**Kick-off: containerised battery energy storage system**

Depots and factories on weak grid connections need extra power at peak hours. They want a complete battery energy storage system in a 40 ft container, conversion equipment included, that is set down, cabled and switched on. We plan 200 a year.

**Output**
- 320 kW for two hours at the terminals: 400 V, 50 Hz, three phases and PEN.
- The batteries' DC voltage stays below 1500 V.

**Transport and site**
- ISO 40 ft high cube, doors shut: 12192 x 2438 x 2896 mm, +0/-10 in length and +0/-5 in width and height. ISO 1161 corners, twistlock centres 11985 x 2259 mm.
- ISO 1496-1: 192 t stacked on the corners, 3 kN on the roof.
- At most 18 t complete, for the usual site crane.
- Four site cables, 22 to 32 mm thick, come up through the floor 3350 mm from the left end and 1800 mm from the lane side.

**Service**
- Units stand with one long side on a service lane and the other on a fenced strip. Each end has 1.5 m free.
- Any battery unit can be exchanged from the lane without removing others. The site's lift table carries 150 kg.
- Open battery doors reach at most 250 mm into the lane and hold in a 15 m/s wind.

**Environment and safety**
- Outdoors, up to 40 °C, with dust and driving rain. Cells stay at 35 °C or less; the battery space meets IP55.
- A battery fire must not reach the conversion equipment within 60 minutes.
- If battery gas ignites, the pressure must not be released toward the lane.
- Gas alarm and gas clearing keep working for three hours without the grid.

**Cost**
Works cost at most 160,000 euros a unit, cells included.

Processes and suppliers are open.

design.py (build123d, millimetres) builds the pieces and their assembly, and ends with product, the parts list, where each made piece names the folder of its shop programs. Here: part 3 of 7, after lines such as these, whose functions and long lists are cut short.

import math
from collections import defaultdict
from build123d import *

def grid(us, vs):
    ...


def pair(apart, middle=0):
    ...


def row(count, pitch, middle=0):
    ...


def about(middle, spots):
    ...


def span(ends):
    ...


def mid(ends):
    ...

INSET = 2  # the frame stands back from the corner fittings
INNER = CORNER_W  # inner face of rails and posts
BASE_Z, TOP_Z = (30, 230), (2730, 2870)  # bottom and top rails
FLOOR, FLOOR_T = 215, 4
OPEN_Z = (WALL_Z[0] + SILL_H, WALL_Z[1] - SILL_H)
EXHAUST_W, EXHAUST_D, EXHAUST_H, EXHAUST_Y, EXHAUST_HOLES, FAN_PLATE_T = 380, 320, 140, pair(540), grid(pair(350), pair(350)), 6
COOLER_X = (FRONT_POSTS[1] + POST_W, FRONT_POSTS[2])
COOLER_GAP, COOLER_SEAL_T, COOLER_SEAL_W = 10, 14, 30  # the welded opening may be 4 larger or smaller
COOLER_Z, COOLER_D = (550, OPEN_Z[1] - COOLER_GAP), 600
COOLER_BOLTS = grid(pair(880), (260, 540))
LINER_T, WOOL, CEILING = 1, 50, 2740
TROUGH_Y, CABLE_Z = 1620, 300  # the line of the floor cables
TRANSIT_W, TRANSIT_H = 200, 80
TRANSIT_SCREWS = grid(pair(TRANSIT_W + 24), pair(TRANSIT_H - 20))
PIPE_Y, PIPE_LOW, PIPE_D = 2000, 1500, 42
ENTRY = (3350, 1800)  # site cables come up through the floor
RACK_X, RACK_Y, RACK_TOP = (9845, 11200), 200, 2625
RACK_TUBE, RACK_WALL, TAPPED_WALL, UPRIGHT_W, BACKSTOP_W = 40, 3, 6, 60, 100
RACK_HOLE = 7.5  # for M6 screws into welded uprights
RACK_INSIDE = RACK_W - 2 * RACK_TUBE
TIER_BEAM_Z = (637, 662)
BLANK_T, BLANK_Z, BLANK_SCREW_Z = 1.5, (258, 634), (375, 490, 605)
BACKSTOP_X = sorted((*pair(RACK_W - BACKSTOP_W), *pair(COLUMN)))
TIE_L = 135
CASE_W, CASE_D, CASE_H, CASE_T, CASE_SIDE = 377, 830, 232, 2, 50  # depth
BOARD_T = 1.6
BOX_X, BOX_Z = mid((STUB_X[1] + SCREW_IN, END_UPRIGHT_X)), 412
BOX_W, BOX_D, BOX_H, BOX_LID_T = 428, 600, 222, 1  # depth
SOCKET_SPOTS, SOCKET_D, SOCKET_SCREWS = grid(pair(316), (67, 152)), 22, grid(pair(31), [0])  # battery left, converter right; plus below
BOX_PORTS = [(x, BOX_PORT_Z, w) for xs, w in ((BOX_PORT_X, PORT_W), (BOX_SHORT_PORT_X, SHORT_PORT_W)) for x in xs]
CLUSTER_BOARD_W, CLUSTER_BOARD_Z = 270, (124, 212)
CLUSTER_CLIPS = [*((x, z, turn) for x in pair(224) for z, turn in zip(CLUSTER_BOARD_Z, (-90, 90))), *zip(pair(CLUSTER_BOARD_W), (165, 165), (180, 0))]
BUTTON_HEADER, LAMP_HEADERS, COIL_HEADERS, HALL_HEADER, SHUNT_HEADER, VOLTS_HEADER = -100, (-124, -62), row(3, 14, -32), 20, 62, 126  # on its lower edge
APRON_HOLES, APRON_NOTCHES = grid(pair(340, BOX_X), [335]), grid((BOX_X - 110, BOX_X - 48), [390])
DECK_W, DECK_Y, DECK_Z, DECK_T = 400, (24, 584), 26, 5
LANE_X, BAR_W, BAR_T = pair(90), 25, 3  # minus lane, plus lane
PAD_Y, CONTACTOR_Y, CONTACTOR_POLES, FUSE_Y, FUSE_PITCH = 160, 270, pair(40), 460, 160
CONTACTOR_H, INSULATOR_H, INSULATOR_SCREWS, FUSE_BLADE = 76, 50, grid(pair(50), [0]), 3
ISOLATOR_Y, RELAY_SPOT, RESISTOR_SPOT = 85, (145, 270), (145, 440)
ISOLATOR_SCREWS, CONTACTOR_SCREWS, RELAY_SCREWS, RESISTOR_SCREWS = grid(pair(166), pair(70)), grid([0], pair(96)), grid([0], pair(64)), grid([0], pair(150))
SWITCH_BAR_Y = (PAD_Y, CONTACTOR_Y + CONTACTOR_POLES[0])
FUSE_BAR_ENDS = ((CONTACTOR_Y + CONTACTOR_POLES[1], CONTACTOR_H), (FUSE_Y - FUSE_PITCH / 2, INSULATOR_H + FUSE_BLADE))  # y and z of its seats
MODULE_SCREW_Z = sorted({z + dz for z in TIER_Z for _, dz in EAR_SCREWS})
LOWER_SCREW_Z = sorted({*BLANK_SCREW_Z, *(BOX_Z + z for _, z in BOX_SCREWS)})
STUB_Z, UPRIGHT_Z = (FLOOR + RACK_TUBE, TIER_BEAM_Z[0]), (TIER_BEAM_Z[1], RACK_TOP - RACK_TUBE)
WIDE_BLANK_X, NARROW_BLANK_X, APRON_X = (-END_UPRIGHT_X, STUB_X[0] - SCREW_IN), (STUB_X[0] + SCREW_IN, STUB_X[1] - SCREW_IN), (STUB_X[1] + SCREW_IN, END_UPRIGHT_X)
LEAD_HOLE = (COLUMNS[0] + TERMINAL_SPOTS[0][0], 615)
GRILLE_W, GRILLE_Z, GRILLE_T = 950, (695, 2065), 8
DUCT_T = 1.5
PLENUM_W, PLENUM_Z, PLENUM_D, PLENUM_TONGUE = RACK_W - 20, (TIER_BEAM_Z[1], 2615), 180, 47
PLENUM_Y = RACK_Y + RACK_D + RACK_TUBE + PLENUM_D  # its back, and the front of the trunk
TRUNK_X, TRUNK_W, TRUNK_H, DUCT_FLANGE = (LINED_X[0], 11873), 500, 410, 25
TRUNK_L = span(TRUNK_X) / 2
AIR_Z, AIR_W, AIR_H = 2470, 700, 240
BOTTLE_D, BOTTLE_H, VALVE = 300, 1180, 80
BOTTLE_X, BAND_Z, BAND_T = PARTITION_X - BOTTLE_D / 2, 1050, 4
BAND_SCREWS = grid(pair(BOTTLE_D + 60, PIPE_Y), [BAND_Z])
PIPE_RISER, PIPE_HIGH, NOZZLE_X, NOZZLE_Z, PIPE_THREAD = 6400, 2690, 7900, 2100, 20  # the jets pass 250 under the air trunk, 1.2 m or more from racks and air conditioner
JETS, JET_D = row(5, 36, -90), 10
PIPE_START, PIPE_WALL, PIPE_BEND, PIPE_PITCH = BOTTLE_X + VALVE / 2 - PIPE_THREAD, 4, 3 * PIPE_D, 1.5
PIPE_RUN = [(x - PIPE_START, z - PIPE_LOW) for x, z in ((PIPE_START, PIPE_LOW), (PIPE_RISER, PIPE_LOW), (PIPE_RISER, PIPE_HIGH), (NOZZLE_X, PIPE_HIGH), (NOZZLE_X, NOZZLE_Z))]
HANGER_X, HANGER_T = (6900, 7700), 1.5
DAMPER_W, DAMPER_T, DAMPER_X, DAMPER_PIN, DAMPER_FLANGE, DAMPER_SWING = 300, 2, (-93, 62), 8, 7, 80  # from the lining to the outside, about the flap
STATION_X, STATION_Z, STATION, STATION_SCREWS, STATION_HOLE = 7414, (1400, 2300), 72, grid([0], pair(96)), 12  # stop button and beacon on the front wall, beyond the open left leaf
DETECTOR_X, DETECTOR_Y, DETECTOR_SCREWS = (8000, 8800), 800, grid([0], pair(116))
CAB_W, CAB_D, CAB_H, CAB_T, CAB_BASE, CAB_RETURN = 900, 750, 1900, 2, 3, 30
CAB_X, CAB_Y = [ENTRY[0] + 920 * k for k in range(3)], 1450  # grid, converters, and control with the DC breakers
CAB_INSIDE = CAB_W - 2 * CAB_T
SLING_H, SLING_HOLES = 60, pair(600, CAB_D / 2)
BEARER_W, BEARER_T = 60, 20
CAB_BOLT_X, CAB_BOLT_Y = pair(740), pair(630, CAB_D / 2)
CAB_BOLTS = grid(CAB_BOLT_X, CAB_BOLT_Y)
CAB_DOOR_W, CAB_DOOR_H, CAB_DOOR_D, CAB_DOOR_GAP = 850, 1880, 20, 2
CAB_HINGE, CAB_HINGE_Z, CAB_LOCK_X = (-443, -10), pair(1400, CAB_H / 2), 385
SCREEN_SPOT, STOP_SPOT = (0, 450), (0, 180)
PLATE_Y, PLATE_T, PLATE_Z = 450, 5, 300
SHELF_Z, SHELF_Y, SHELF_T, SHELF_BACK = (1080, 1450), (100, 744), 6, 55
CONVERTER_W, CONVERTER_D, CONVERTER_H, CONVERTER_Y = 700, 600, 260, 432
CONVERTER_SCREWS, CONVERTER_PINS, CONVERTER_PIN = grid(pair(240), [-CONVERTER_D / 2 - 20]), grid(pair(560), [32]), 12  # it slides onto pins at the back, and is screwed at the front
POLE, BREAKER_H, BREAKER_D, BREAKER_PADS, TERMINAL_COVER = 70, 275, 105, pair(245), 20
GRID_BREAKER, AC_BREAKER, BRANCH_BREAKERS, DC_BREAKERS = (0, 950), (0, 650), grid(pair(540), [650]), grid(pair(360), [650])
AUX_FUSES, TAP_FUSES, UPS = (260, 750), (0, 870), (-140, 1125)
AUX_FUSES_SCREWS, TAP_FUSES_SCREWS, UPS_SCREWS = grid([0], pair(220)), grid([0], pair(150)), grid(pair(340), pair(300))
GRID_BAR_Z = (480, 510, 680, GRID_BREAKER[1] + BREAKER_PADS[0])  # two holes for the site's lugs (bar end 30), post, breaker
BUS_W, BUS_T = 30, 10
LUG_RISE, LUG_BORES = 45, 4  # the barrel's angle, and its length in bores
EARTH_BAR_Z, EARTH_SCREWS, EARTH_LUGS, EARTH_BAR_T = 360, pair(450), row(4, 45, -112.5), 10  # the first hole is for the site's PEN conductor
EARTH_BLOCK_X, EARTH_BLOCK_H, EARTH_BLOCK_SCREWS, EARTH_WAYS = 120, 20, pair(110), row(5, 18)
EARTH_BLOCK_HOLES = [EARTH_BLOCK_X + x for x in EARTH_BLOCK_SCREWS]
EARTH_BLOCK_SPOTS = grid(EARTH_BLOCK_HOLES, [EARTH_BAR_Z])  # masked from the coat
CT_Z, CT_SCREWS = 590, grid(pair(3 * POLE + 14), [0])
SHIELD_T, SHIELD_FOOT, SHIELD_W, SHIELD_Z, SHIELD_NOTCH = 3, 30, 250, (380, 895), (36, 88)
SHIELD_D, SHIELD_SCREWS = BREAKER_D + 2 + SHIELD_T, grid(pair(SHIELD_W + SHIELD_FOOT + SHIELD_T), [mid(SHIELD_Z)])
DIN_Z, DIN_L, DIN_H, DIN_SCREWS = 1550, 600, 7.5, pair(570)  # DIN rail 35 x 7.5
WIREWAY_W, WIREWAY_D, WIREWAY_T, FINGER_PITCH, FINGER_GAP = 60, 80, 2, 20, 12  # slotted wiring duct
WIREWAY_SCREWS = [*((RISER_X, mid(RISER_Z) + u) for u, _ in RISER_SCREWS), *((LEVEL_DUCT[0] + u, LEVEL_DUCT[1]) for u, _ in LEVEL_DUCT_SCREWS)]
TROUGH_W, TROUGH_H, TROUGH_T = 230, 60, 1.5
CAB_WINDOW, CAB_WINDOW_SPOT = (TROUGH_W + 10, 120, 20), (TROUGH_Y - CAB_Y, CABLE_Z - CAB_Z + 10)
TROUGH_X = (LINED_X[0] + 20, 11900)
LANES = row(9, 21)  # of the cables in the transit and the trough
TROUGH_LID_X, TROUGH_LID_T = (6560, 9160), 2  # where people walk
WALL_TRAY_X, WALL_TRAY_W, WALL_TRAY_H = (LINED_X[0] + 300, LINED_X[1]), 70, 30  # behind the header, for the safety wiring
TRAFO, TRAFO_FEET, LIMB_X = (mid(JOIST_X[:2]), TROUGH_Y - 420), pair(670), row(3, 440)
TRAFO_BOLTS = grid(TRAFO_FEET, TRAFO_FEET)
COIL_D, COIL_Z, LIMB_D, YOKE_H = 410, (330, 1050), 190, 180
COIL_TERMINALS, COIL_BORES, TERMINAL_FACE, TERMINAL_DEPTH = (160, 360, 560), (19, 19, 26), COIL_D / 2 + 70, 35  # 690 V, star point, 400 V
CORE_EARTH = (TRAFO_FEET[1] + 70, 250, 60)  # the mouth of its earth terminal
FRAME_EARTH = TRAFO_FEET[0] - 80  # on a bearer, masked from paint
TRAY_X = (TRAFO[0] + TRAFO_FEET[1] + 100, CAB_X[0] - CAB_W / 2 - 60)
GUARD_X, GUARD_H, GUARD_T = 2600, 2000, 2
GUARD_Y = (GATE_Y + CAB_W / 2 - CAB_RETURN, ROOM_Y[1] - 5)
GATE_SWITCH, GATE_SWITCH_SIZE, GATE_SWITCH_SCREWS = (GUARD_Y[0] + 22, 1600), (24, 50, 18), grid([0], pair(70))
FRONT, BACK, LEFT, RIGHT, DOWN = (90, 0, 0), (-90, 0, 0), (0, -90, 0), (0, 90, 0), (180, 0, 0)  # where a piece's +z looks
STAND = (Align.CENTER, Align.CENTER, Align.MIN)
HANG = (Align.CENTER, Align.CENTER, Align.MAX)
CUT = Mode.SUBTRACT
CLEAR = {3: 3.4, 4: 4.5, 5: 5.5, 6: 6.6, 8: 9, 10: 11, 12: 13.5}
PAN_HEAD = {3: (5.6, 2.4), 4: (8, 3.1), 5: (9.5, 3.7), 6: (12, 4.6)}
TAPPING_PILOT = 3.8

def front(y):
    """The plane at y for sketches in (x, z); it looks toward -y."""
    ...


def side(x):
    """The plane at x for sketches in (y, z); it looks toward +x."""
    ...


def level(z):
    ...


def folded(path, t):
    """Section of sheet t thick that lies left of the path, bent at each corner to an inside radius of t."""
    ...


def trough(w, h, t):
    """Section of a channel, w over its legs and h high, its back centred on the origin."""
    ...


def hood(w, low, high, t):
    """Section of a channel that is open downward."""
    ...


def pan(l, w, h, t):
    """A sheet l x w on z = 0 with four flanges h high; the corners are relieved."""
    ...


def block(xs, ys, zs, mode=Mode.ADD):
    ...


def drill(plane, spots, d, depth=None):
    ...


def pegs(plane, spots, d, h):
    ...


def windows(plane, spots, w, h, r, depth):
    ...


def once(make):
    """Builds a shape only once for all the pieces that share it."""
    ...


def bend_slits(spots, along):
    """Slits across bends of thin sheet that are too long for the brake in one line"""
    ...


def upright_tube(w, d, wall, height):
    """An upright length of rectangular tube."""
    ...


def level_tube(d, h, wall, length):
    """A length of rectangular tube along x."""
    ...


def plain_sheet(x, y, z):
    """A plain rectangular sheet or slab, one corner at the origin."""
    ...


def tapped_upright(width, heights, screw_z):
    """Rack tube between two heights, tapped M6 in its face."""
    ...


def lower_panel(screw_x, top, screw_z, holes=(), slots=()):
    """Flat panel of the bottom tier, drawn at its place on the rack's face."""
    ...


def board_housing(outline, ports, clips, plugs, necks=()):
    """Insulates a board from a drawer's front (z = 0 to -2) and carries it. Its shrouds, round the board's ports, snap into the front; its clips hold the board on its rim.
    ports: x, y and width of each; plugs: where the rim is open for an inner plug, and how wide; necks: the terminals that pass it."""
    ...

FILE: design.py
def make_box_deck():
    units = (((0, ISOLATOR_Y), ISOLATOR_SCREWS), *(((x, CONTACTOR_Y), CONTACTOR_SCREWS) for x in LANE_X), (RELAY_SPOT, RELAY_SCREWS), (RESISTOR_SPOT, RESISTOR_SCREWS),
             *((spot, INSULATOR_SCREWS) for spot in grid(LANE_X, pair(FUSE_PITCH, FUSE_Y))))
    with BuildPart() as deck:
        extrude(front(DECK_Y[1]) * hood(DECK_W, CASE_T, DECK_Z, DECK_T), span(DECK_Y))
        drill(level(DECK_Z), [(x + u, y + v) for (x, y), screws in units for u, v in screws], 5)
    return deck.part


def screwed_foot(w, d, screws, t=4, size=5):
    """The base of a bought unit, drawn with the screws that it is sold with"""
    block(pair(w), pair(d), (0, t))
    pegs(level(t), screws, *PAN_HEAD[size])
    pegs(level(0), screws, size, -6)


def make_isolator():
    axis = BOX_H / 2 - DECK_Z
    with BuildPart() as isolator:
        screwed_foot(182, 100, ISOLATOR_SCREWS)
        block(pair(150), pair(100), (0, 132))
        for x in LANE_X:
            block(pair(30, x), (50, PAD_Y - ISOLATOR_Y + 14), (CONTACTOR_H - 18, CONTACTOR_H))
            block(pair(36, x), (-20, 30), (132, 150))  # box terminals toward the converter
        drill(level(CONTACTOR_H), grid(LANE_X, [PAD_Y - ISOLATOR_Y]), 8, 16)
        drill(front(-50), [(0, axis)], 12.1, 30)
    return isolator.part


def make_isolator_handle():
    with BuildPart() as handle:
        Cylinder(33, 18, align=STAND)
        with BuildSketch(level(18)):
            Circle(24)
            with Locations((42, 0)):
                SlotOverall(116, 34)
        extrude(amount=26)
        fillet(handle.edges().group_by(Axis.Z)[-1], 5)
        Cylinder(6, ISOLATOR_Y - 18, align=HANG)
    return handle.part


def make_contactor():
    with BuildPart() as contactor:
        screwed_foot(46, 110, CONTACTOR_SCREWS)
        block(pair(46), pair(80), (0, CONTACTOR_H - 3))
        pegs(level(CONTACTOR_H), grid([0], CONTACTOR_POLES), 18, -3)
        block(pair(46), pair(3), (0, CONTACTOR_H + 12))
        drill(level(CONTACTOR_H), grid([0], CONTACTOR_POLES), 8, 16)
    return contactor.part


def make_fuse():
    with BuildPart() as fuse:
        block(pair(BAR_W), pair(FUSE_PITCH + 26), (0, FUSE_BLADE))
        block(pair(50), pair(110), pair(50, FUSE_BLADE / 2))
        drill(level(0), grid([0], pair(FUSE_PITCH)), CLEAR[8])
    return fuse.part


def make_insulator(m):
    """Ribbed post with a screwed foot below and a tapped insert above."""
    with BuildPart() as post:
        screwed_foot(64, 36, INSULATOR_SCREWS, 8)
        Cylinder(16, INSULATOR_H, align=STAND)
        for z in (20, 34):
            pegs(level(z), [(0, 0)], 38, 4)
        drill(level(INSULATOR_H), [(0, 0)], m, 17.5)
    return post.part


def lug_palm(size):
    """The thickness of a lug's flattened tube."""
    return size[2] - size[1]


def lug_axis(size):
    """Where the axis of a lug's barrel leaves the face that the lug lies on."""
    return Location((0, -(size[2] + size[3]) / 2, 0), (90 - LUG_RISE, 0, 0))


def make_cable_lug(size):
    """Angled tube lug; its palm lies on z = 0 and its barrel rises toward -y."""
    hole, bore, barrel, palm = size
    axis = Plane(lug_axis(size))
    with BuildPart() as lug:
        with BuildSketch():
            half = [(bore / 2, axis.origin.Y), (palm / 2, -palm / 3), (palm / 2, palm / 2)]
            Polygon(*half, *[(-x, y) for x, y in reversed(half)], align=None)
        extrude(amount=lug_palm(size))
        pegs(axis.offset(-barrel), [(0, 0)], barrel, barrel + LUG_BORES * bore)
        split(bisect_by=Plane.XY)
        drill(axis.offset(LUG_BORES * bore), [(0, 0)], bore, (LUG_BORES - 1.25) * bore)
        drill(level(0), [(0, 0)], hole)
    return lug.part


def make_fuse_bar():
    """Steps down from the contactor to the fuse's blade; drawn at its place over the deck."""
    holes, (high, low) = zip(*FUSE_BAR_ENDS)
    with BuildPart() as bar:
        path = [(holes[0] - BAR_W / 2, high), (mid(holes), high), (mid(holes), low), (holes[1] + BAR_W / 2, low)]
        extrude(side(0) * folded(path, BAR_T), BAR_W / 2, both=True)
        drill(level(low), grid([0], holes), CLEAR[8], high)
    return bar.part


def flat_bar(w, t, holes, d, over):
    """Copper bar along y that runs past its first and last hole by over."""
    with BuildPart() as bar:
        block(pair(w), (min(holes) - over, max(holes) + over), (0, t))
        drill(level(0), grid([0], holes), d)
    return bar.part


def make_shunt():
    with BuildPart() as shunt:
        block(pair(BAR_W), pair(span(SWITCH_BAR_Y) + BAR_W), (0, BAR_T))
        block(pair(BAR_W + 6), pair(36), (-3, BAR_T + 6))
        drill(level(0), grid([0], pair(span(SWITCH_BAR_Y))), CLEAR[8])
    return shunt.part


def make_current_sensor():
    with BuildPart() as sensor:
        block(pair(50), pair(20), pair(40, BAR_T / 2))
        fillet(sensor.edges().filter_by(Axis.Y), 10)
        block(pair(BAR_W), pair(20), (0, BAR_T), CUT)
    return sensor.part


def make_footed_unit(w, d, h, screws):
    """A plain bought unit between two screwed feet."""
    with BuildPart() as unit:
        block(pair(w), pair(d), (0, h))
        chamfer(unit.edges().group_by(Axis.Z)[-1], 2)
        screwed_foot(w, 2 * max(y for _, y in screws) + 14, screws)
    return unit.part


@once
def make_power_socket():
    """With its two screws"""
    with BuildPart() as socket:
        Cylinder(20, 4, align=STAND)
        Cylinder(SOCKET_D / 2, 22, align=STAND)
        pegs(level(14), [(0, 0)], SOCKET_D + 1, 2)  # the plug latches behind this bead
        Cylinder(SOCKET_D / 2, 28, align=HANG)
        pegs(level(0), SOCKET_SCREWS, 3, -5)
    return socket.part


@once
def make_power_plug():
    """Right-angle plug; the cable leaves along -y."""
    with BuildPart() as plug:
        pegs(level(4), [(0, 0)], 32, 36)
        pegs(front(0), [(0, 28)], 22, 55)
        drill(level(0), [(0, 0)], SOCKET_D + 0.1, 22)
        drill(level(15), [(0, 0)], SOCKET_D + 1.2, 1.05)
    return plug.part


def make_pilot(bezel, high):
    """16 mm lamp or button that snaps into a panel 2 thick."""
    with BuildPart() as pilot:
        with BuildSketch(Plane.XZ):
            Polygon((0, -26), (8, -26), (8, -5), (8.6, -CASE_T), (8, -CASE_T), (8, 0), (bezel / 2, 0), (bezel / 2, high - 2), (bezel / 2 - 2, high), (0, high), align=None)
        revolve(axis=Axis.Z)
    return pilot.part


def cluster_outline():
    with BuildSketch() as outline:
        with Locations((0, mid(CLUSTER_BOARD_Z))):
            RectangleRounded(CLUSTER_BOARD_W, span(CLUSTER_BOARD_Z), 2)
    return outline.sketch


def make_cluster_board():
    """Drawn at its place behind the front."""
    with BuildPart() as board:
        extrude(cluster_outline(), BOARD_T)
    return board.part


def make_cluster_housing():
    headers = [(mid(COIL_HEADERS[::2]), 40), *((x, 11) for x in (BUTTON_HEADER, *LAMP_HEADERS, HALL_HEADER, SHUNT_HEADER, VOLTS_HEADER))]
    return board_housing(cluster_outline(), BOX_PORTS, CLUSTER_CLIPS, [(x, CLUSTER_BOARD_Z[0], w) for x, w in headers])


def make_end_upright():
    return tapped_upright(RACK_TUBE, (FLOOR, RACK_TOP), LOWER_SCREW_Z + MODULE_SCREW_Z)


def make_middle_upright():
    return tapped_upright(UPRIGHT_W, UPRIGHT_Z, MODULE_SCREW_Z)


def make_stub_upright():
    return tapped_upright(UPRIGHT_W, STUB_Z, LOWER_SCREW_Z)


def make_back_upright():
    return upright_tube(BACKSTOP_W, RACK_TUBE, RACK_WALL, UPRIGHT_Z[1] - FLOOR)


def make_rack_beam():
    return level_tube(RACK_TUBE, RACK_TUBE, RACK_WALL, RACK_INSIDE)


def make_tier_beam():
    return level_tube(RACK_TUBE, span(TIER_BEAM_Z), RACK_WALL, RACK_INSIDE)


def make_rack_tie():
    return plain_sheet(RACK_TUBE, TIE_L, OPEN_Z[1] - RACK_TOP)


def make_wide_blank():
    return lower_panel(WIDE_BLANK_X, BLANK_Z[1], BLANK_SCREW_Z, [LEAD_HOLE])


def make_narrow_blank():
    return lower_panel(NARROW_BLANK_X, BLANK_Z[1], BLANK_SCREW_Z)


def make_cable_apron():
    return lower_panel(APRON_X, BOX_Z - 3, BLANK_SCREW_Z[:1], APRON_NOTCHES, APRON_HOLES)


def make_switch_bar():
    return flat_bar(BAR_W, BAR_T, pair(span(SWITCH_BAR_Y)), CLEAR[8], BAR_W / 2)


# ---------------------------------------------------------------- Cooling


def make_cooler():
    with BuildPart() as cooler:
        block(pair(span(COOLER_X) - 2 * COOLER_GAP), (0, COOLER_D), (0, span(COOLER_Z)))
        block(pair(GRILLE_W), (0, GRILLE_T), GRILLE_Z, CUT)
        windows(front(COOLER_D), [(0, AIR_Z - COOLER_Z[0])], AIR_W - 20, AIR_H - 20, 10, 150)  # cold air out
        windows(front(COOLER_D), grid([0], row(12, 50, 500)), 800, 30, 0, 30)  # warm air back
        drill(level(0), [(x, y - INSET) for x, y in COOLER_BOLTS], 12, 22)
    return cooler.part


def make_cooler_seal():
    """Foam that is pushed into the joint once the air conditioner stands, and swells against it. The air conditioner's foot is bedded in sealant, which isn't drawn"""
    with BuildPart() as seal:
        for t, mode in ((0, Mode.ADD), (COOLER_SEAL_T, CUT)):
            block(pair(span(COOLER_X) - 2 * t), (0, COOLER_SEAL_W), (0, OPEN_Z[1] - COOLER_Z[0] - t), mode)
    return seal.part


def make_cooler_grille():
    with BuildPart() as grille:
        block(pair(GRILLE_W), (0, GRILLE_T), GRILLE_Z)
        windows(front(0), grid([0], row(44, 30, mid(GRILLE_Z))), GRILLE_W - 40, 20, 0, 3)
    return grille.part


def make_plenum():
    """Tongues of its floor reach between the back uprights to the lowest modules, so that no cold air falls into the bottom tier."""
    sole = -span(PLENUM_Z) / 2
    with BuildPart() as plenum:
        pan(PLENUM_W, span(PLENUM_Z), PLENUM_D, DUCT_T)
        for posts in zip(BACKSTOP_X, BACKSTOP_X[1:]):
            block(pair(span(posts) - BACKSTOP_W - 2, mid(posts)), (sole, sole + DUCT_T), (PLENUM_D, PLENUM_D + PLENUM_TONGUE))
        windows(level(0), [(0, AIR_Z - mid(PLENUM_Z))], AIR_W, AIR_H, 10, 2 * DUCT_T)
        bend_slits(grid(pair(PLENUM_W), [0]), "y")
    return plenum.part


def trunk_length(start, outlets):
    """A hat section that the ceiling closes."""
    half, top = TRUNK_W / 2, TRUNK_H - DUCT_T
    with BuildPart() as trunk:
        extrude(side(0) * folded([(-half - DUCT_FLANGE, top), (-half, top), (-half, 0), (half, 0), (half, top), (half + DUCT_FLANGE, top)], DUCT_T), TRUNK_L)
        windows(front(-half), grid([x - start for x in outlets], [AIR_Z - CEILING + TRUNK_H]), AIR_W - 10, AIR_H - 10, 10, 2 * DUCT_T)
        bend_slits([(x, y, z) for x in row(3, TRUNK_L / 4, TRUNK_L / 2) for y, z in grid(pair(TRUNK_W), (0, top))], "x")
    return trunk.part


def make_supply_duct():
    return trunk_length(TRUNK_X[0], [mid(COOLER_X)])


def make_trunk_duct():
    return trunk_length(mid(TRUNK_X), RACK_X)


def make_branch_duct_half():
    """Two of these make the duct from the air conditioner to the trunk."""
    (left, right), (low, high) = pair(AIR_W + 10), pair(AIR_H + 10)
    with BuildPart() as half:
        path = [(left, high - 4), (left, low), (right + DUCT_T, low), (right + DUCT_T, low + DUCT_FLANGE)]
        extrude(front(0) * folded(path, DUCT_T), PLENUM_Y - INSET - COOLER_D)
    return half.part


@once
def make_exhaust_frame():
    """Wall ring, finger guard and motor."""
    with BuildPart() as frame:
        screwed_foot(EXHAUST_W, EXHAUST_W, EXHAUST_HOLES, 2, 6)
        Cylinder(EXHAUST_D / 2 + 2, 110, align=STAND)
        Hole(EXHAUST_D / 2)
        with BuildSketch(level(107)):
            with Locations(*grid(row(23, 13), [0])):
                Rectangle(3, EXHAUST_D + 2)
            Circle(EXHAUST_D / 2 + 1, mode=Mode.INTERSECT)
        extrude(amount=3)
        pegs(level(70), [(0, 0)], 100, EXHAUST_H - 70)
        drill(level(70), [(0, 0)], 20.1, 20)
    return frame.part


@once
def make_exhaust_rotor():
    with BuildPart() as rotor:
        pegs(level(15), [(0, 0)], 100, 54.5)
        pegs(level(60), [(0, 0)], 20, 29.5)
        with Locations(*[Rot(0, 0, 72 * k) * Pos(94, 0, 42) * Rot(30, 0, 0) for k in range(5)]):
            Box(118, 76, 2)
    return rotor.part


# ---------------------------------------------------------------- Fire suppression


def make_agent_cylinder():
    outlet = PIPE_LOW - FLOOR
    with BuildPart() as bottle:
        Cylinder(BOTTLE_D / 2, BOTTLE_H, align=STAND)
        fillet(bottle.edges().sort_by(Axis.Z)[-1], 120)
        pegs(level(BOTTLE_H), [(0, 0)], 50, 230)
        block(pair(VALVE), pair(VALVE), pair(VALVE, outlet))
        drill(side(VALVE / 2), [(0, outlet)], PIPE_D, PIPE_THREAD + 2)
    return bottle.part


def make_agent_pipe():
    with BuildPart() as pipe:
        with BuildLine(Plane.XZ):
            FilletPolyline(*PIPE_RUN, radius=PIPE_BEND)
        with BuildSketch(side(0)):
            Circle(PIPE_D / 2)
            Circle(PIPE_D / 2 - PIPE_WALL, mode=CUT)
        sweep()
    return pipe.part


def make_nozzle():
    """Side-wall nozzle; its jets fan out toward -y."""
    with BuildPart() as nozzle:
        with BuildSketch(level(PIPE_THREAD)):
            RegularPolygon(27.5, 6, major_radius=False)
        extrude(amount=-56)
        drill(level(PIPE_THREAD), [(0, 0)], PIPE_D, PIPE_THREAD + 2)
        drill(level(0), [(0, 0)], PIPE_D - 2 * PIPE_WALL, 28)
        with Locations(*[Rot(0, 0, angle) * Pos(0, 0, -18) * Rot(*RIGHT) for angle in JETS]):
            Cylinder(JET_D / 2, PIPE_D, align=STAND, mode=CUT)
    return nozzle.part


def saddle_strap(inside, depth, foot, t, width, holes=()):
    """A strap that holds something round against a face at y = 0."""
    r = inside / 2
    with BuildPart() as saddle:
        with BuildSketch() as bow:
            with Locations((0, depth - r)):
                Circle(r + t)
                Circle(r, mode=CUT)
                Rectangle(2 * (r + t), r + t, align=(Align.CENTER, Align.MAX), mode=CUT)
        extrude(amount=width / 2, both=True)
        for path in ([(-r - foot, 0), (-r, 0), (-r, depth - r)], [(r, depth - r), (r, 0), (r + foot, 0)]):
            extrude(folded(path, t), width / 2, both=True)
        if holes:
            drill(front(0), grid(holes, [0]), CLEAR[5])
    return saddle.part


def make_damper_sleeve(powered):
    """Drawn about the middle of its flap's plane; +x is the outside. A powered one has an actuator on the pin, and a flange for a fan."""
    bore, lining = DAMPER_W - 2 * DAMPER_T, DAMPER_X[0]
    with BuildPart() as sleeve:
        block(DAMPER_X, pair(DAMPER_W), pair(DAMPER_W))
        if powered:
            block((lining - DAMPER_FLANGE, lining), pair(EXHAUST_W), pair(EXHAUST_W))
            drill(side(0), EXHAUST_HOLES, 6)
        windows(side(0), [(0, 0)], bore, bore, 0, INNER)
        block((-DAMPER_PIN / 2 - DAMPER_T, -DAMPER_PIN / 2), pair(bore), pair(bore))  # the flap's seat
        windows(side(0), [(0, 0)], bore - 36, bore - 36, 6, DAMPER_PIN)
        if powered:
            block((-75, -DAMPER_PIN / 2), (bore / 2 - 60, bore / 2), (bore / 2 - 120, bore / 2))
        drill(front(0), [(0, DAMPER_W / 2 - DAMPER_PIN)], DAMPER_PIN + 0.2)
    return sleeve.part


def make_damper_flap(weighted=False):
    """It hangs from its pin, the y axis. The relief flap's weight lies outboard, so that it falls against its gasket."""
    foot, face = 2 * DAMPER_PIN - DAMPER_W, DAMPER_T - DAMPER_PIN / 2
    with BuildPart() as flap:
        pegs(front(DAMPER_W / 2), [(0, 0)], DAMPER_PIN, DAMPER_W)
        block((-DAMPER_PIN / 2, face), pair(DAMPER_W - 2 * DAMPER_T - 1), (foot, 0))
        if weighted:
            block((face, face + 40), pair(DAMPER_W - 60), pair(20, foot + 40))
    return flap.part


def outdoor_unit(head):
    """A stop button or a beacon on its box, with gasket and two screws, simplified; the lead leaves at the back."""
    with BuildPart() as unit:
        screwed_foot(STATION, STATION_SCREWS[1][1] * 2 + 16, STATION_SCREWS)
        with BuildSketch():
            RectangleRounded(STATION, STATION, 6)
        extrude(amount=head[0][1])
        with BuildSketch(Plane.XZ):
            Polygon((0, head[0][1]), *head, (0, head[-1][1]), align=None)
        revolve(axis=Axis.Z)
    return unit.part


def make_stop_station():
    return outdoor_unit([(15, 48), (15, 58), (10, 58), (10, 67), (20, 69), (20, 81), (12, 86)])


def make_beacon():
    return outdoor_unit([(33, 36), (31, 70), (24, 82), (12, 86)])


def round_unit(head):
    """A detector, lamp or sounder on its base, with two screws"""
    with BuildPart() as unit:
        with BuildSketch(Plane.XZ):
            Polygon((0, 0), (66, 0), (66, 4), (50, 4), (50, 28), *head, (0, head[-1][1]), align=None)
        revolve(axis=Axis.Z)
        pegs(level(4), DETECTOR_SCREWS, *PAN_HEAD[4])
        pegs(level(0), DETECTOR_SCREWS, 4, -6)
    return unit.part


@once
def make_detector():
    return round_unit([(30, 40), (26, 52)])


def make_room_lamp():
    return round_unit([(46, 28), (44, 60), (34, 80), (16, 90)])


def make_sounder():
    return round_unit([(50, 60), (36, 66), (32, 100)])


# ---------------------------------------------------------------- Cabinets and switchgear


def bearer_bar(holes, earths=()):
    with BuildPart() as bearer:
        block((min(*holes, *earths) - 80, max(holes) + 80), pair(BEARER_W), (0, BEARER_T))
        drill(level(0), grid(holes, [0]), 12)
        if earths:
            drill(level(0), grid(earths, [0]), 10)
    return bearer.part


def make_cabinet_body():
    half = CAB_W / 2
    with BuildPart() as body:
        extrude(folded([(half - CAB_RETURN, 0), (half, 0), (half, CAB_D), (-half, CAB_D), (-half, 0), (CAB_RETURN - half, 0)], CAB_T), CAB_H - CAB_BASE - CAB_T)
        windows(side(0), [CAB_WINDOW_SPOT], *CAB_WINDOW, CAB_W)
        windows(front(CAB_D), grid(row(20, 36), (1200, 1570)), 10, 220, 0, 2 * CAB_T)
    return body.part


def make_cabinet_base():
    with BuildPart() as base:
        block(pair(CAB_W), (0, CAB_D), (0, CAB_BASE))
        windows(level(0), [(0, ENTRY[1] - CAB_Y)], 400, 120, 20, 2 * CAB_BASE)
        drill(level(0), CAB_BOLTS, CLEAR[12])
    return base.part


def cabinet_door(controls=False):
    with BuildPart() as door:
        pan(CAB_DOOR_W, CAB_DOOR_H, CAB_DOOR_D, CAB_T)
        mirror(about=Plane.XY, mode=Mode.REPLACE)
        drill(level(0), [(CAB_LOCK_X, 0)], 22.5, 3)
        if controls:
            windows(level(0), [SCREEN_SPOT], 260, 202, 0, 3)
            drill(level(0), [STOP_SPOT], 22.5, 3)  # 22 mm hole
        else:
            windows(level(0), grid(row(18, 36), (250, 620)), 10, 220, 0, 3)
    return door.part


def make_bullet_hinge(fixed):
    with BuildPart() as half:
        Cylinder(7, 40, align=HANG if fixed else STAND)
        if fixed:
            block(pair(10), (0, -CAB_HINGE[1]), (-40, 0))
            Cylinder(4, 25, align=STAND)
        else:
            block((0, -CAB_HINGE[0] - CAB_DOOR_W / 2), pair(10), (0, 40))
            Hole(4.05, 27)
    return half.part


def make_lock_case():
    with BuildPart() as case:
        Cylinder(11, 20, align=HANG)
        block(pair(36), pair(50), (-CAB_T - 2, -CAB_T))
        Hole(7.05)
    return case.part


def make_lock_tongue():
    behind = CAB_DOOR_D + CAB_DOOR_GAP + CAB_T
    with BuildPart() as tongue:
        pegs(level(-8), [(0, 0)], 14, 8 - behind)
        Box(8, 8, 8, align=HANG)
        block((-10, 45), pair(20), (-behind - 4, -behind))
    return tongue.part


def breaker_screws(poles):
    return grid(pair(poles * POLE + 14), pair(180))


def mounting_plate(top, breakers, poles, posts=(), more=(), clear=()):
    """Drawn at its place in the cabinet; tapped M5 for breakers, rails and posts."""
    with BuildPart() as plate:
        extrude(level(PLATE_Z) * trough(CAB_INSIDE, 30, PLATE_T), top - PLATE_Z)
        drill(front(0), [*more, *((x + u, z + v) for x, z in breakers for u, v in breaker_screws(poles))], 5)
        if posts:
            drill(front(0), [(x + u, z + v) for x, z in posts for u, v in INSULATOR_SCREWS], 5)
        if clear:
            drill(front(0), clear, CLEAR[10])
    return plate.part


def make_converter_shelf():
    """Drawn about the converter's middle. Its back flange takes the converter's guide pins."""
    near, back = (y - CONVERTER_Y for y in SHELF_Y)
    root = back - 3 * SHELF_T
    with BuildPart() as shelf:
        extrude(front(root) * hood(CAB_INSIDE, -40, 0, SHELF_T), root - near)
        extrude(side(0) * folded([(root, -SHELF_T), (back, -SHELF_T), (back, SHELF_BACK)], SHELF_T), CONVERTER_W / 2, both=True)
        drill(level(0), CONVERTER_SCREWS, 6)
        drill(front(back), CONVERTER_PINS, CONVERTER_PIN + 1, 2 * SHELF_T)
    return shelf.part

def make_converter():
    with BuildPart() as unit:
        Box(CONVERTER_W, CONVERTER_D, CONVERTER_H, align=STAND)
        pegs(front(CONVERTER_D / 2), CONVERTER_PINS, CONVERTER_PIN, -15)
        chamfer(unit.edges().group_by(Axis.Y)[-1], 3)
        block(pair(300), (-CONVERTER_D / 2 - 30, -CONVERTER_D / 2), (0, 3))
        drill(level(0), CONVERTER_SCREWS, RACK_HOLE)
        drill(front(-CONVERTER_D / 2), grid(row(4, 160), [180]), 130, 20)
        pegs(front(20 - CONVERTER_D / 2), grid(row(4, 160), [180]), 56, 18)
        for x in pair(500):
            block(pair(140, x), (-CONVERTER_D / 2 - 70, -CONVERTER_D / 2), (20, 90))  # shrouded terminals: AC left, DC right
    return unit.part


def make_breaker(poles, *entries):
    """entries: for the lower and the upper pads, the width and height to which the terminal cover is cut round each pole's cables, or None where bars are bolted on.
    Under a cover are cage terminals, whose screws clamp the cables."""
    covers = {y: entry for y, entry in zip(BREAKER_PADS, entries) if entry}
    cages, bolted = grid(row(poles, POLE), covers), [y for y in BREAKER_PADS if y not in covers]
    with BuildPart() as breaker:
        screwed_foot(poles * POLE + 28, 200, breaker_screws(poles))
        block(pair(poles * POLE), pair(BREAKER_H), (0, BREAKER_D))
        block(pair(poles * POLE - 30), pair(100), (BREAKER_D, 112))
        block(pair(24), (5, 25), (112, 145))
        windows(level(BREAKER_D), grid(row(poles, POLE), pair(BREAKER_H)), 44, 70, 0, BREAKER_D - INSULATOR_H)
        with Locations(*[(x, y, INSULATOR_H) for x, y in cages]):
            Box(40, 28, 44, align=STAND)
            Box(28, 28, 34, align=STAND, mode=CUT)
        with BuildSketch(level(INSULATOR_H + 44)):
            with Locations(*cages):
                Circle(10)
                RegularPolygon(4, 6, major_radius=False, mode=CUT)
        extrude(amount=8)
        for y, (w, h) in covers.items():
            end = math.copysign((BREAKER_H + TERMINAL_COVER) / 2, y)
            block(pair(poles * POLE), pair(TERMINAL_COVER, end), (0, BREAKER_D + 2))
            block(pair(poles * POLE), pair(50, y), (BREAKER_D, BREAKER_D + 2))
            windows(front(end), grid(row(poles, POLE), [INSULATOR_H + h / 2]), w, h, 8, TERMINAL_COVER / 2)
        if bolted:
            drill(level(INSULATOR_H), grid(row(poles, POLE), bolted), 10, 15)
    return breaker.part


def make_current_transformer():
    """Three cores in one case; CT windows 31 x 11 for bars 30 x 10."""
    with BuildPart() as unit:
        screwed_foot(3 * POLE + 28, 40, CT_SCREWS)
        block(pair(3 * POLE), pair(54), (0, 90))
        fillet(unit.edges().filter_by(Axis.Y).group_by(Axis.Z)[-1], 12)
        windows(front(0), grid(row(3, POLE), [INSULATOR_H + BUS_T / 2]), BUS_W + 1, BUS_T + 1, 0, 30)
    return unit.part


def make_grid_shield():
    """A clear hood over the site's live bars, drawn at its height. It laps the breaker's face and sides; its floor is notched for the sleeved lugs.
    Every gap lies more than a finger's 80 from bare metal."""
    (low, high), half = SHIELD_Z, SHIELD_W / 2
    foot, root = half + SHIELD_FOOT, low + 2.5 * SHIELD_T
    with BuildPart() as shield:
        path = [(-foot, -SHIELD_T), (-half, -SHIELD_T), (-half, -SHIELD_D), (half, -SHIELD_D), (half, -SHIELD_T), (foot, -SHIELD_T)]
        extrude(level(root) * folded(path, SHIELD_T), high - root)
        extrude(side(0) * folded([(-SHIELD_D, root), (-SHIELD_D, low), (-2, low)], SHIELD_T), half - 2.5 * SHIELD_T, both=True)
        windows(level(low), grid(row(3, POLE), [0]), SHIELD_NOTCH[0], 2 * SHIELD_NOTCH[1], 16, SHIELD_T)
        drill(front(0), SHIELD_SCREWS, CLEAR[6])  # wide, as the plastic grows with heat
    return shield.part


def make_wiring_duct(length, screws):
    """Slotted duct along x, with its cover and screws as one solid"""
    with BuildPart() as duct:
        Box(length, WIREWAY_W, WIREWAY_D, align=STAND)
        block(pair(length), pair(WIREWAY_W - 2 * WIREWAY_T), (WIREWAY_T, WIREWAY_D - WIREWAY_T), CUT)
        windows(front(0), grid(row(length // FINGER_PITCH, FINGER_PITCH), [WIREWAY_D / 2]), FINGER_GAP, WIREWAY_D - 14, 0, WIREWAY_W)
        pegs(level(WIREWAY_T), screws, *PAN_HEAD[5])
        pegs(level(0), screws, 5, -6)
    return duct.part


def make_earth_block():
    """Leads come from below, and a screw clamps each; drawn with its screws"""
    ways = grid(EARTH_WAYS, [0])
    with BuildPart() as terminal:
        screwed_foot(span(EARTH_BLOCK_SCREWS) + 14, EARTH_BLOCK_H, grid(EARTH_BLOCK_SCREWS, [0]))
        block(pair(span(EARTH_BLOCK_SCREWS) - 16), pair(EARTH_BLOCK_H), (0, EARTH_BLOCK_H))
        drill(front(0), grid(EARTH_WAYS, [EARTH_BLOCK_H / 2]), 9)
        pegs(level(EARTH_BLOCK_H), ways, 8, 4)
        windows(level(EARTH_BLOCK_H + 4), ways, 1.2, 10, 0, 2)
    return terminal.part


def make_din_rail():
    """Drawn with its two screws"""
    with BuildPart() as rail:
        with BuildSketch(side(0)):
            half = [(13.5, 0), (13.5, DIN_H - 1), (17.5, DIN_H - 1), (17.5, DIN_H), (12.5, DIN_H), (12.5, 1)]
            Polygon(*half, *[(-y, z) for y, z in reversed(half)], align=None)
        extrude(amount=DIN_L / 2, both=True)
        pegs(level(1), grid(DIN_SCREWS, [0]), *PAN_HEAD[5])
        pegs(level(0), grid(DIN_SCREWS, [0]), 5, -6)
    return rail.part


def make_din_device(w, h, d, nose, shoulder):
    """The floor of its DIN foot is z = 0."""
    with BuildPart() as device:
        block(pair(w), pair(h), (-5, shoulder))
        block(pair(w), pair(nose), (0, d))
        block(pair(w), pair(32), (-5, 0), CUT)
        block(pair(w), pair(35.2), (-1.2, 0), CUT)
        drill(level(shoulder), grid(row(int(w // 18), 18), pair((h + nose) / 2)), 5, 6)  # terminal screws
    return device.part


def make_screen():
    with BuildPart() as screen:
        Box(271, 213, 6, align=STAND)
        Box(259.8, 201.8, 40, align=HANG)
        block(pair(261), pair(120), (-CAB_T - 3, -CAB_T))  # spring catches
        block(pair(223), pair(125), (5, 6), CUT)
    return screen.part


def make_stop_button():
    with BuildPart() as button:
        with BuildSketch(Plane.XZ):
            Polygon((0, -45), (10, -45), (10, -16), (11, -16), (11, 0), (15, 0), (15, 11), (10, 11), (10, 20), (20, 22), (20, 34), (12, 39), (0, 39), align=None)
        revolve(axis=Axis.Z)
    return button.part


def make_gland():
    with BuildPart() as gland:
        with BuildSketch():
            RegularPolygon(26.5, 6, major_radius=False)
        extrude(amount=9)
        Cylinder(25, 45, align=STAND)
        fillet(gland.edges().sort_by(Axis.Z)[-1], 7)
        Cylinder(20, 15, align=HANG)  # gland M40 x 1.5
        Hole(15)
    return gland.part


def make_panel_nut(d, flats):
    with BuildPart() as nut:
        with BuildSketch():
            RegularPolygon(flats / 2, 6, major_radius=False)
            Circle(d / 2, mode=CUT)
        extrude(amount=-8)
    return nut.part


def make_transit():
    with BuildPart() as transit:
        screwed_foot(TRANSIT_W + 44, TRANSIT_H + 20, TRANSIT_SCREWS)
        Box(TRANSIT_W, TRANSIT_H, 60, align=HANG)
        drill(level(0), grid(LANES, [0]), 16)
    return transit.part


def cable_channel(length, w=TROUGH_W, h=TROUGH_H, t=TROUGH_T):
    with BuildPart() as channel:
        extrude(side(0) * trough(w, h, t), length)
        windows(level(0), grid(row(round(length / 400), 400, length / 2), pair(w)), 12, 2 * h / 3, 0, h / 3)  # for cable ties, and to drain
    return channel.part


def make_trough_lid():
    """Drawn upside down."""
    return cable_channel(span(TROUGH_LID_X), TROUGH_W + 4 * TROUGH_LID_T, TROUGH_H / 2, TROUGH_LID_T)


def make_wall_tray():
    return cable_channel(span(WALL_TRAY_X), WALL_TRAY_W, WALL_TRAY_H)


def make_cable_trough():
    return cable_channel(span(TROUGH_X))


def make_transformer_tray():
    return cable_channel(span(TRAY_X))


def screw_terminal(mouth, bore, over):
    """The bore of a terminal that looks toward +y, and its clamping screw on the face that lies so far over it."""
    x, y, z = mouth
    drill(front(y), [(x, z)], bore, TERMINAL_DEPTH)
    with BuildSketch() as screw:
        Circle(10)
        RegularPolygon(4, 6, major_radius=False, mode=CUT)
    extrude(Pos(x, y - TERMINAL_DEPTH / 2, z + over) * screw.sketch, 8)


def make_transformer_core():
    """Limbs, yokes, clamping channels, feet, lifting eyes and earth terminal."""
    yokes, reach = (COIL_Z[0] - 40 - YOKE_H / 2, COIL_Z[1] + 40 + YOKE_H / 2), LIMB_X[-1] + LIMB_D / 2
    with BuildPart() as core:
        pegs(level(yokes[0]), grid(LIMB_X, [0]), LIMB_D - 30, span(yokes))
        for z in yokes:
            block((-reach, reach), pair(LIMB_D - 20), pair(YOKE_H, z))
            for sign in (-1, 1):
                block(pair(2 * reach + 160), (sign * 85, sign * 150), pair(YOKE_H, z))
                block(pair(2 * reach + 160), (sign * 93, sign * 150), pair(YOKE_H - 18, z), CUT)
        with Locations(*[(x, y, z) for x, y in grid(LIMB_X, pair(250)) for z in (COIL_Z[0] - 20, COIL_Z[1] + 20)]):
            Box(60, 50, 40)
        for x in TRAFO_FEET:
            block(pair(100, x), pair(750), (0, 8))
            block(pair(100, x), pair(560), (0, yokes[0] - YOKE_H / 2))
            block(pair(80, x), pair(12), (yokes[1], yokes[1] + YOKE_H))
        drill(front(0), grid(TRAFO_FEET, [yokes[1] + YOKE_H - 40]), 40)
        drill(level(0), TRAFO_BOLTS, CLEAR[12], 10)
        x, y, z = CORE_EARTH
        block(pair(40, x), (y - 50, y), pair(40, z))
        screw_terminal(CORE_EARTH, 14, 20)
    return core.part


def make_transformer_coil():
    """The three cast coils, with their air ducts, screw terminals and sleeved star bar."""
    star = COIL_TERMINALS[1]
    with BuildPart() as coils:
        pegs(level(0), grid(LIMB_X, [0]), COIL_D, span(COIL_Z))
        for z, bore in zip(COIL_TERMINALS, COIL_BORES):
            for x in LIMB_X:
                block(pair(70, x), (0, TERMINAL_FACE), pair(70, z))
                screw_terminal((x, TERMINAL_FACE, z), bore, 35)
        block(LIMB_X[::2], pair(14, TERMINAL_FACE - TERMINAL_DEPTH - 10), pair(44, star))
        with Locations(*grid(LIMB_X, [0])):
            Hole(LIMB_D / 2)
            with PolarLocations(165, 8, 22.5):
                Hole(10)
    return coils.part


def make_transformer_guard():
    """The fixed panel beside the gate, drawn at its height and depth in the room. The gate's lock catches behind its edge."""
    with BuildPart() as guard:
        block((-GUARD_T, 0), GUARD_Y, (FLOOR + 5, FLOOR + GUARD_H))
        windows(side(0), grid(row(17, 60, mid(GUARD_Y)), (1100, 1750)), 10, 500, 0, 2 * GUARD_T)
        windows(side(0), [(TROUGH_Y, FLOOR)], TROUGH_W + 10, 320, 20, 2 * GUARD_T)
        drill(side(0), about(GATE_SWITCH, GATE_SWITCH_SCREWS), TAPPING_PILOT)
    return guard.part


def make_trunk_cap():
    return plain_sheet(DUCT_T, TRUNK_W, TRUNK_H)


def make_pipe_hanger():
    return saddle_strap(PIPE_D, CEILING - PIPE_HIGH + PIPE_D / 2, 35, HANGER_T, 30)


def make_cylinder_band():
    return saddle_strap(BOTTLE_D, BOTTLE_D, 45, BAND_T, 40, [y - PIPE_Y for y, _ in BAND_SCREWS])


def make_cabinet_bearer():
    return bearer_bar([x - CAB_X[1] + dx for x in CAB_X for dx in CAB_BOLT_X])


def make_transformer_bearer():
    return bearer_bar(TRAFO_FEET, [FRAME_EARTH])


def make_cabinet_roof():
    """Its upstands take the slings."""
    with BuildPart() as roof:
        extrude(front(CAB_D) * trough(CAB_W + 4 * CAB_T, SLING_H, CAB_T), CAB_D)
        drill(side(0), grid(SLING_HOLES, [SLING_H / 2 - CAB_T]), 24)
    return roof.part


def make_vented_door():
    return cabinet_door()


def make_control_door():
    return cabinet_door(controls=True)


def make_grid_plate():
    screws = grid(DIN_SCREWS, [DIN_Z]) + grid(EARTH_SCREWS, [EARTH_BAR_Z]) + [(x, CT_Z) for x, _ in CT_SCREWS] + SHIELD_SCREWS + WIREWAY_SCREWS + about(AUX_FUSES, AUX_FUSES_SCREWS)
    return mounting_plate(DIN_Z + 150, [GRID_BREAKER], 3, grid(row(3, POLE), GRID_BAR_Z[2:3]), screws, grid(EARTH_LUGS, [EARTH_BAR_Z]))


def make_converter_plate():
    return mounting_plate(AC_BREAKER[1] + 250, [AC_BREAKER, *BRANCH_BREAKERS], 3, more=EARTH_BLOCK_SPOTS)


def make_control_plate():
    screws = grid(DIN_SCREWS, [DIN_Z]) + WIREWAY_SCREWS + EARTH_BLOCK_SPOTS + about(TAP_FUSES, TAP_FUSES_SCREWS) + about(UPS, UPS_SCREWS)
    return mounting_plate(DIN_Z + 150, DC_BREAKERS, 2, more=screws)


def make_grid_bar():
    return flat_bar(BUS_W, BUS_T, GRID_BAR_Z, CLEAR[10], BUS_W / 2)


def make_earth_bar():
    """Tapped M10 for the lugs and M5 for the terminal block; its two screws bond it to the plate."""
    with BuildPart() as bar:
        block(pair(span(EARTH_SCREWS) + BUS_W), pair(BUS_W), (0, EARTH_BAR_T))
        drill(level(0), grid(EARTH_SCREWS, [0]), CLEAR[5])
        drill(level(0), grid(EARTH_LUGS, [0]), 10)
        drill(level(0), grid(EARTH_BLOCK_HOLES, [0]), 5)
    return bar.part


def make_guard_post():
    return upright_tube(RACK_TUBE, RACK_TUBE, RACK_WALL, TOP_Z[1] - FLOOR)


# ---------------------------------------------------------------- Layout: where each copy stands, what holds it, how it goes in

PLACES, BODIES = defaultdict(list), defaultdict(list, frame=[])
JOINS, JOINTS, STOPS, DRIVES, CABLES, STAY_TURNS = [], [], [], [], [], {}
ABOVE, BELOW, FORE, AFT, WEST, EAST = (0, 0, 1), (0, 0, -1), (0, -1, 0), (0, 1, 0), (-1, 0, 0), (1, 0, 0)


def at(x=0, y=0, z=0, turn=(0, 0, 0)):
    return Location((x, y, z), turn)


def point(place, x=0, y=0, z=0):
    return [round(v, 3) for v in (place * Pos(x, y, z)).position]


def heading(place, way):
    return [round(v, 6) for v in (place * Pos(*way)).position - place.position]


def fit(piece, place, body="frame", **joins):
    """Places one more copy of a piece, joins it to the copies named, and gives its name."""
    PLACES[piece].append(place)
    name = f"{piece}-{len(PLACES[piece])}"
    BODIES[body].append(name)
    JOINS.extend([name, other, kind] for kind, others in joins.items() for other in listed(others))
    return name


def listed(names):
    return [names] if isinstance(names, str) else list(names)


def put(names, way=None, travel=None, **more):
    return {"put": listed(names), **({"from": list(way), "travel": travel} if way else {}), **more}


def each(names, way, travel):
    return [put(name, way, travel) for name in names]


def group(name, steps, way=None, travel=None, **more):
    return [{"group": name, "steps": steps}, put("@" + name, way, travel, **more)]


def joint(name, kind, on, where, axis, limits=None, **more):
    JOINTS.append({"name": name, "type": kind, "on": on, "moves": name, "at": list(where), "axis": list(axis), **({"range": list(limits)} if limits else {}), **more})
    return name


def stop(name, value, moving, fixed):
    STOPS.append({"joint": name, "at": value, "between": [moving, fixed]})


def route(place, *corners):
    return [(*point(place, *corner[:3]), *corner[3:]) for corner in corners]


def from_lug(place, size, reach):
    """The first corners of a cable that is crimped in a lug and runs straight on for reach."""
    mouth = LUG_BORES * size[1]
    return route(place * lug_axis(size), (0, 0, mouth), (0, 0, mouth + reach))


def cable(kind, corners, body="frame", first=None):
    """A cable along straight runs. A corner is bent to 3.5 diameters, or to the radius that follows its x, y, z. first: a body that carries the first run."""
    d, finish = kind
    points = [Vector(*corner[:3]) for corner in corners]
    turns = [math.radians((b - a).get_angle(c - b)) for a, b, c in zip(points, points[1:], points[2:])]
    bends = [(p, (*corner[3:], 3.5 * d)[0] * math.tan(turn / 2)) for p, corner, turn in zip(points[1:], corners[1:], turns) if turn > 0.01]
    points, reaches = zip((points[0], 0.1), *bends, (points[-1], 0.1))
    legs = [b - a for a, b in zip(points, points[1:])]
    shares = [0.97 * leg.length / (a + b) for leg, a, b in zip(legs, reaches, reaches[1:])]
    marks = [(points[0], legs[0])]
    for k, (before, after) in enumerate(zip(legs, legs[1:])):
        reach = reaches[k + 1] * min(1, *shares[k:k + 2])
        marks += [(points[k + 1] - before.normalized() * reach, before), (points[k + 1] + after.normalized() * reach, after)]
    marks.append((points[-1], legs[-1]))
    through = [[first if first and k < 2 else body, [round(v, 2) for v in p], [round(v, 3) for v in way.normalized()]] for k, (p, way) in enumerate(marks)]
    CABLES.append({"d": d, "finish": finish, "through": through})


def placed(piece, shape):
    return [place * shape for place in PLACES[piece]]


def made(material, finish, **more):
    return {"material": material, "finish": finish, **more}


def bought(name, material, finish, grams, **more):
    return {"bought": name, "material": material, "finish": finish, "grams": grams, **more}


S355, S235, DC01, GALVANISED, COPPER = "structural steel S355", "mild steel S235", "steel DC01", "galvanised steel DX51D", "copper ETP"
WHITE, PALE, GREY, ZINC = "#e2e9f0 paint", "#ccd7e3 paint", "#c2c9cb paint", "zinc steel"
ORANGE, BLACK, GREEN = "#f57a45 plastic", "black plastic", "#3f7a58 plastic"
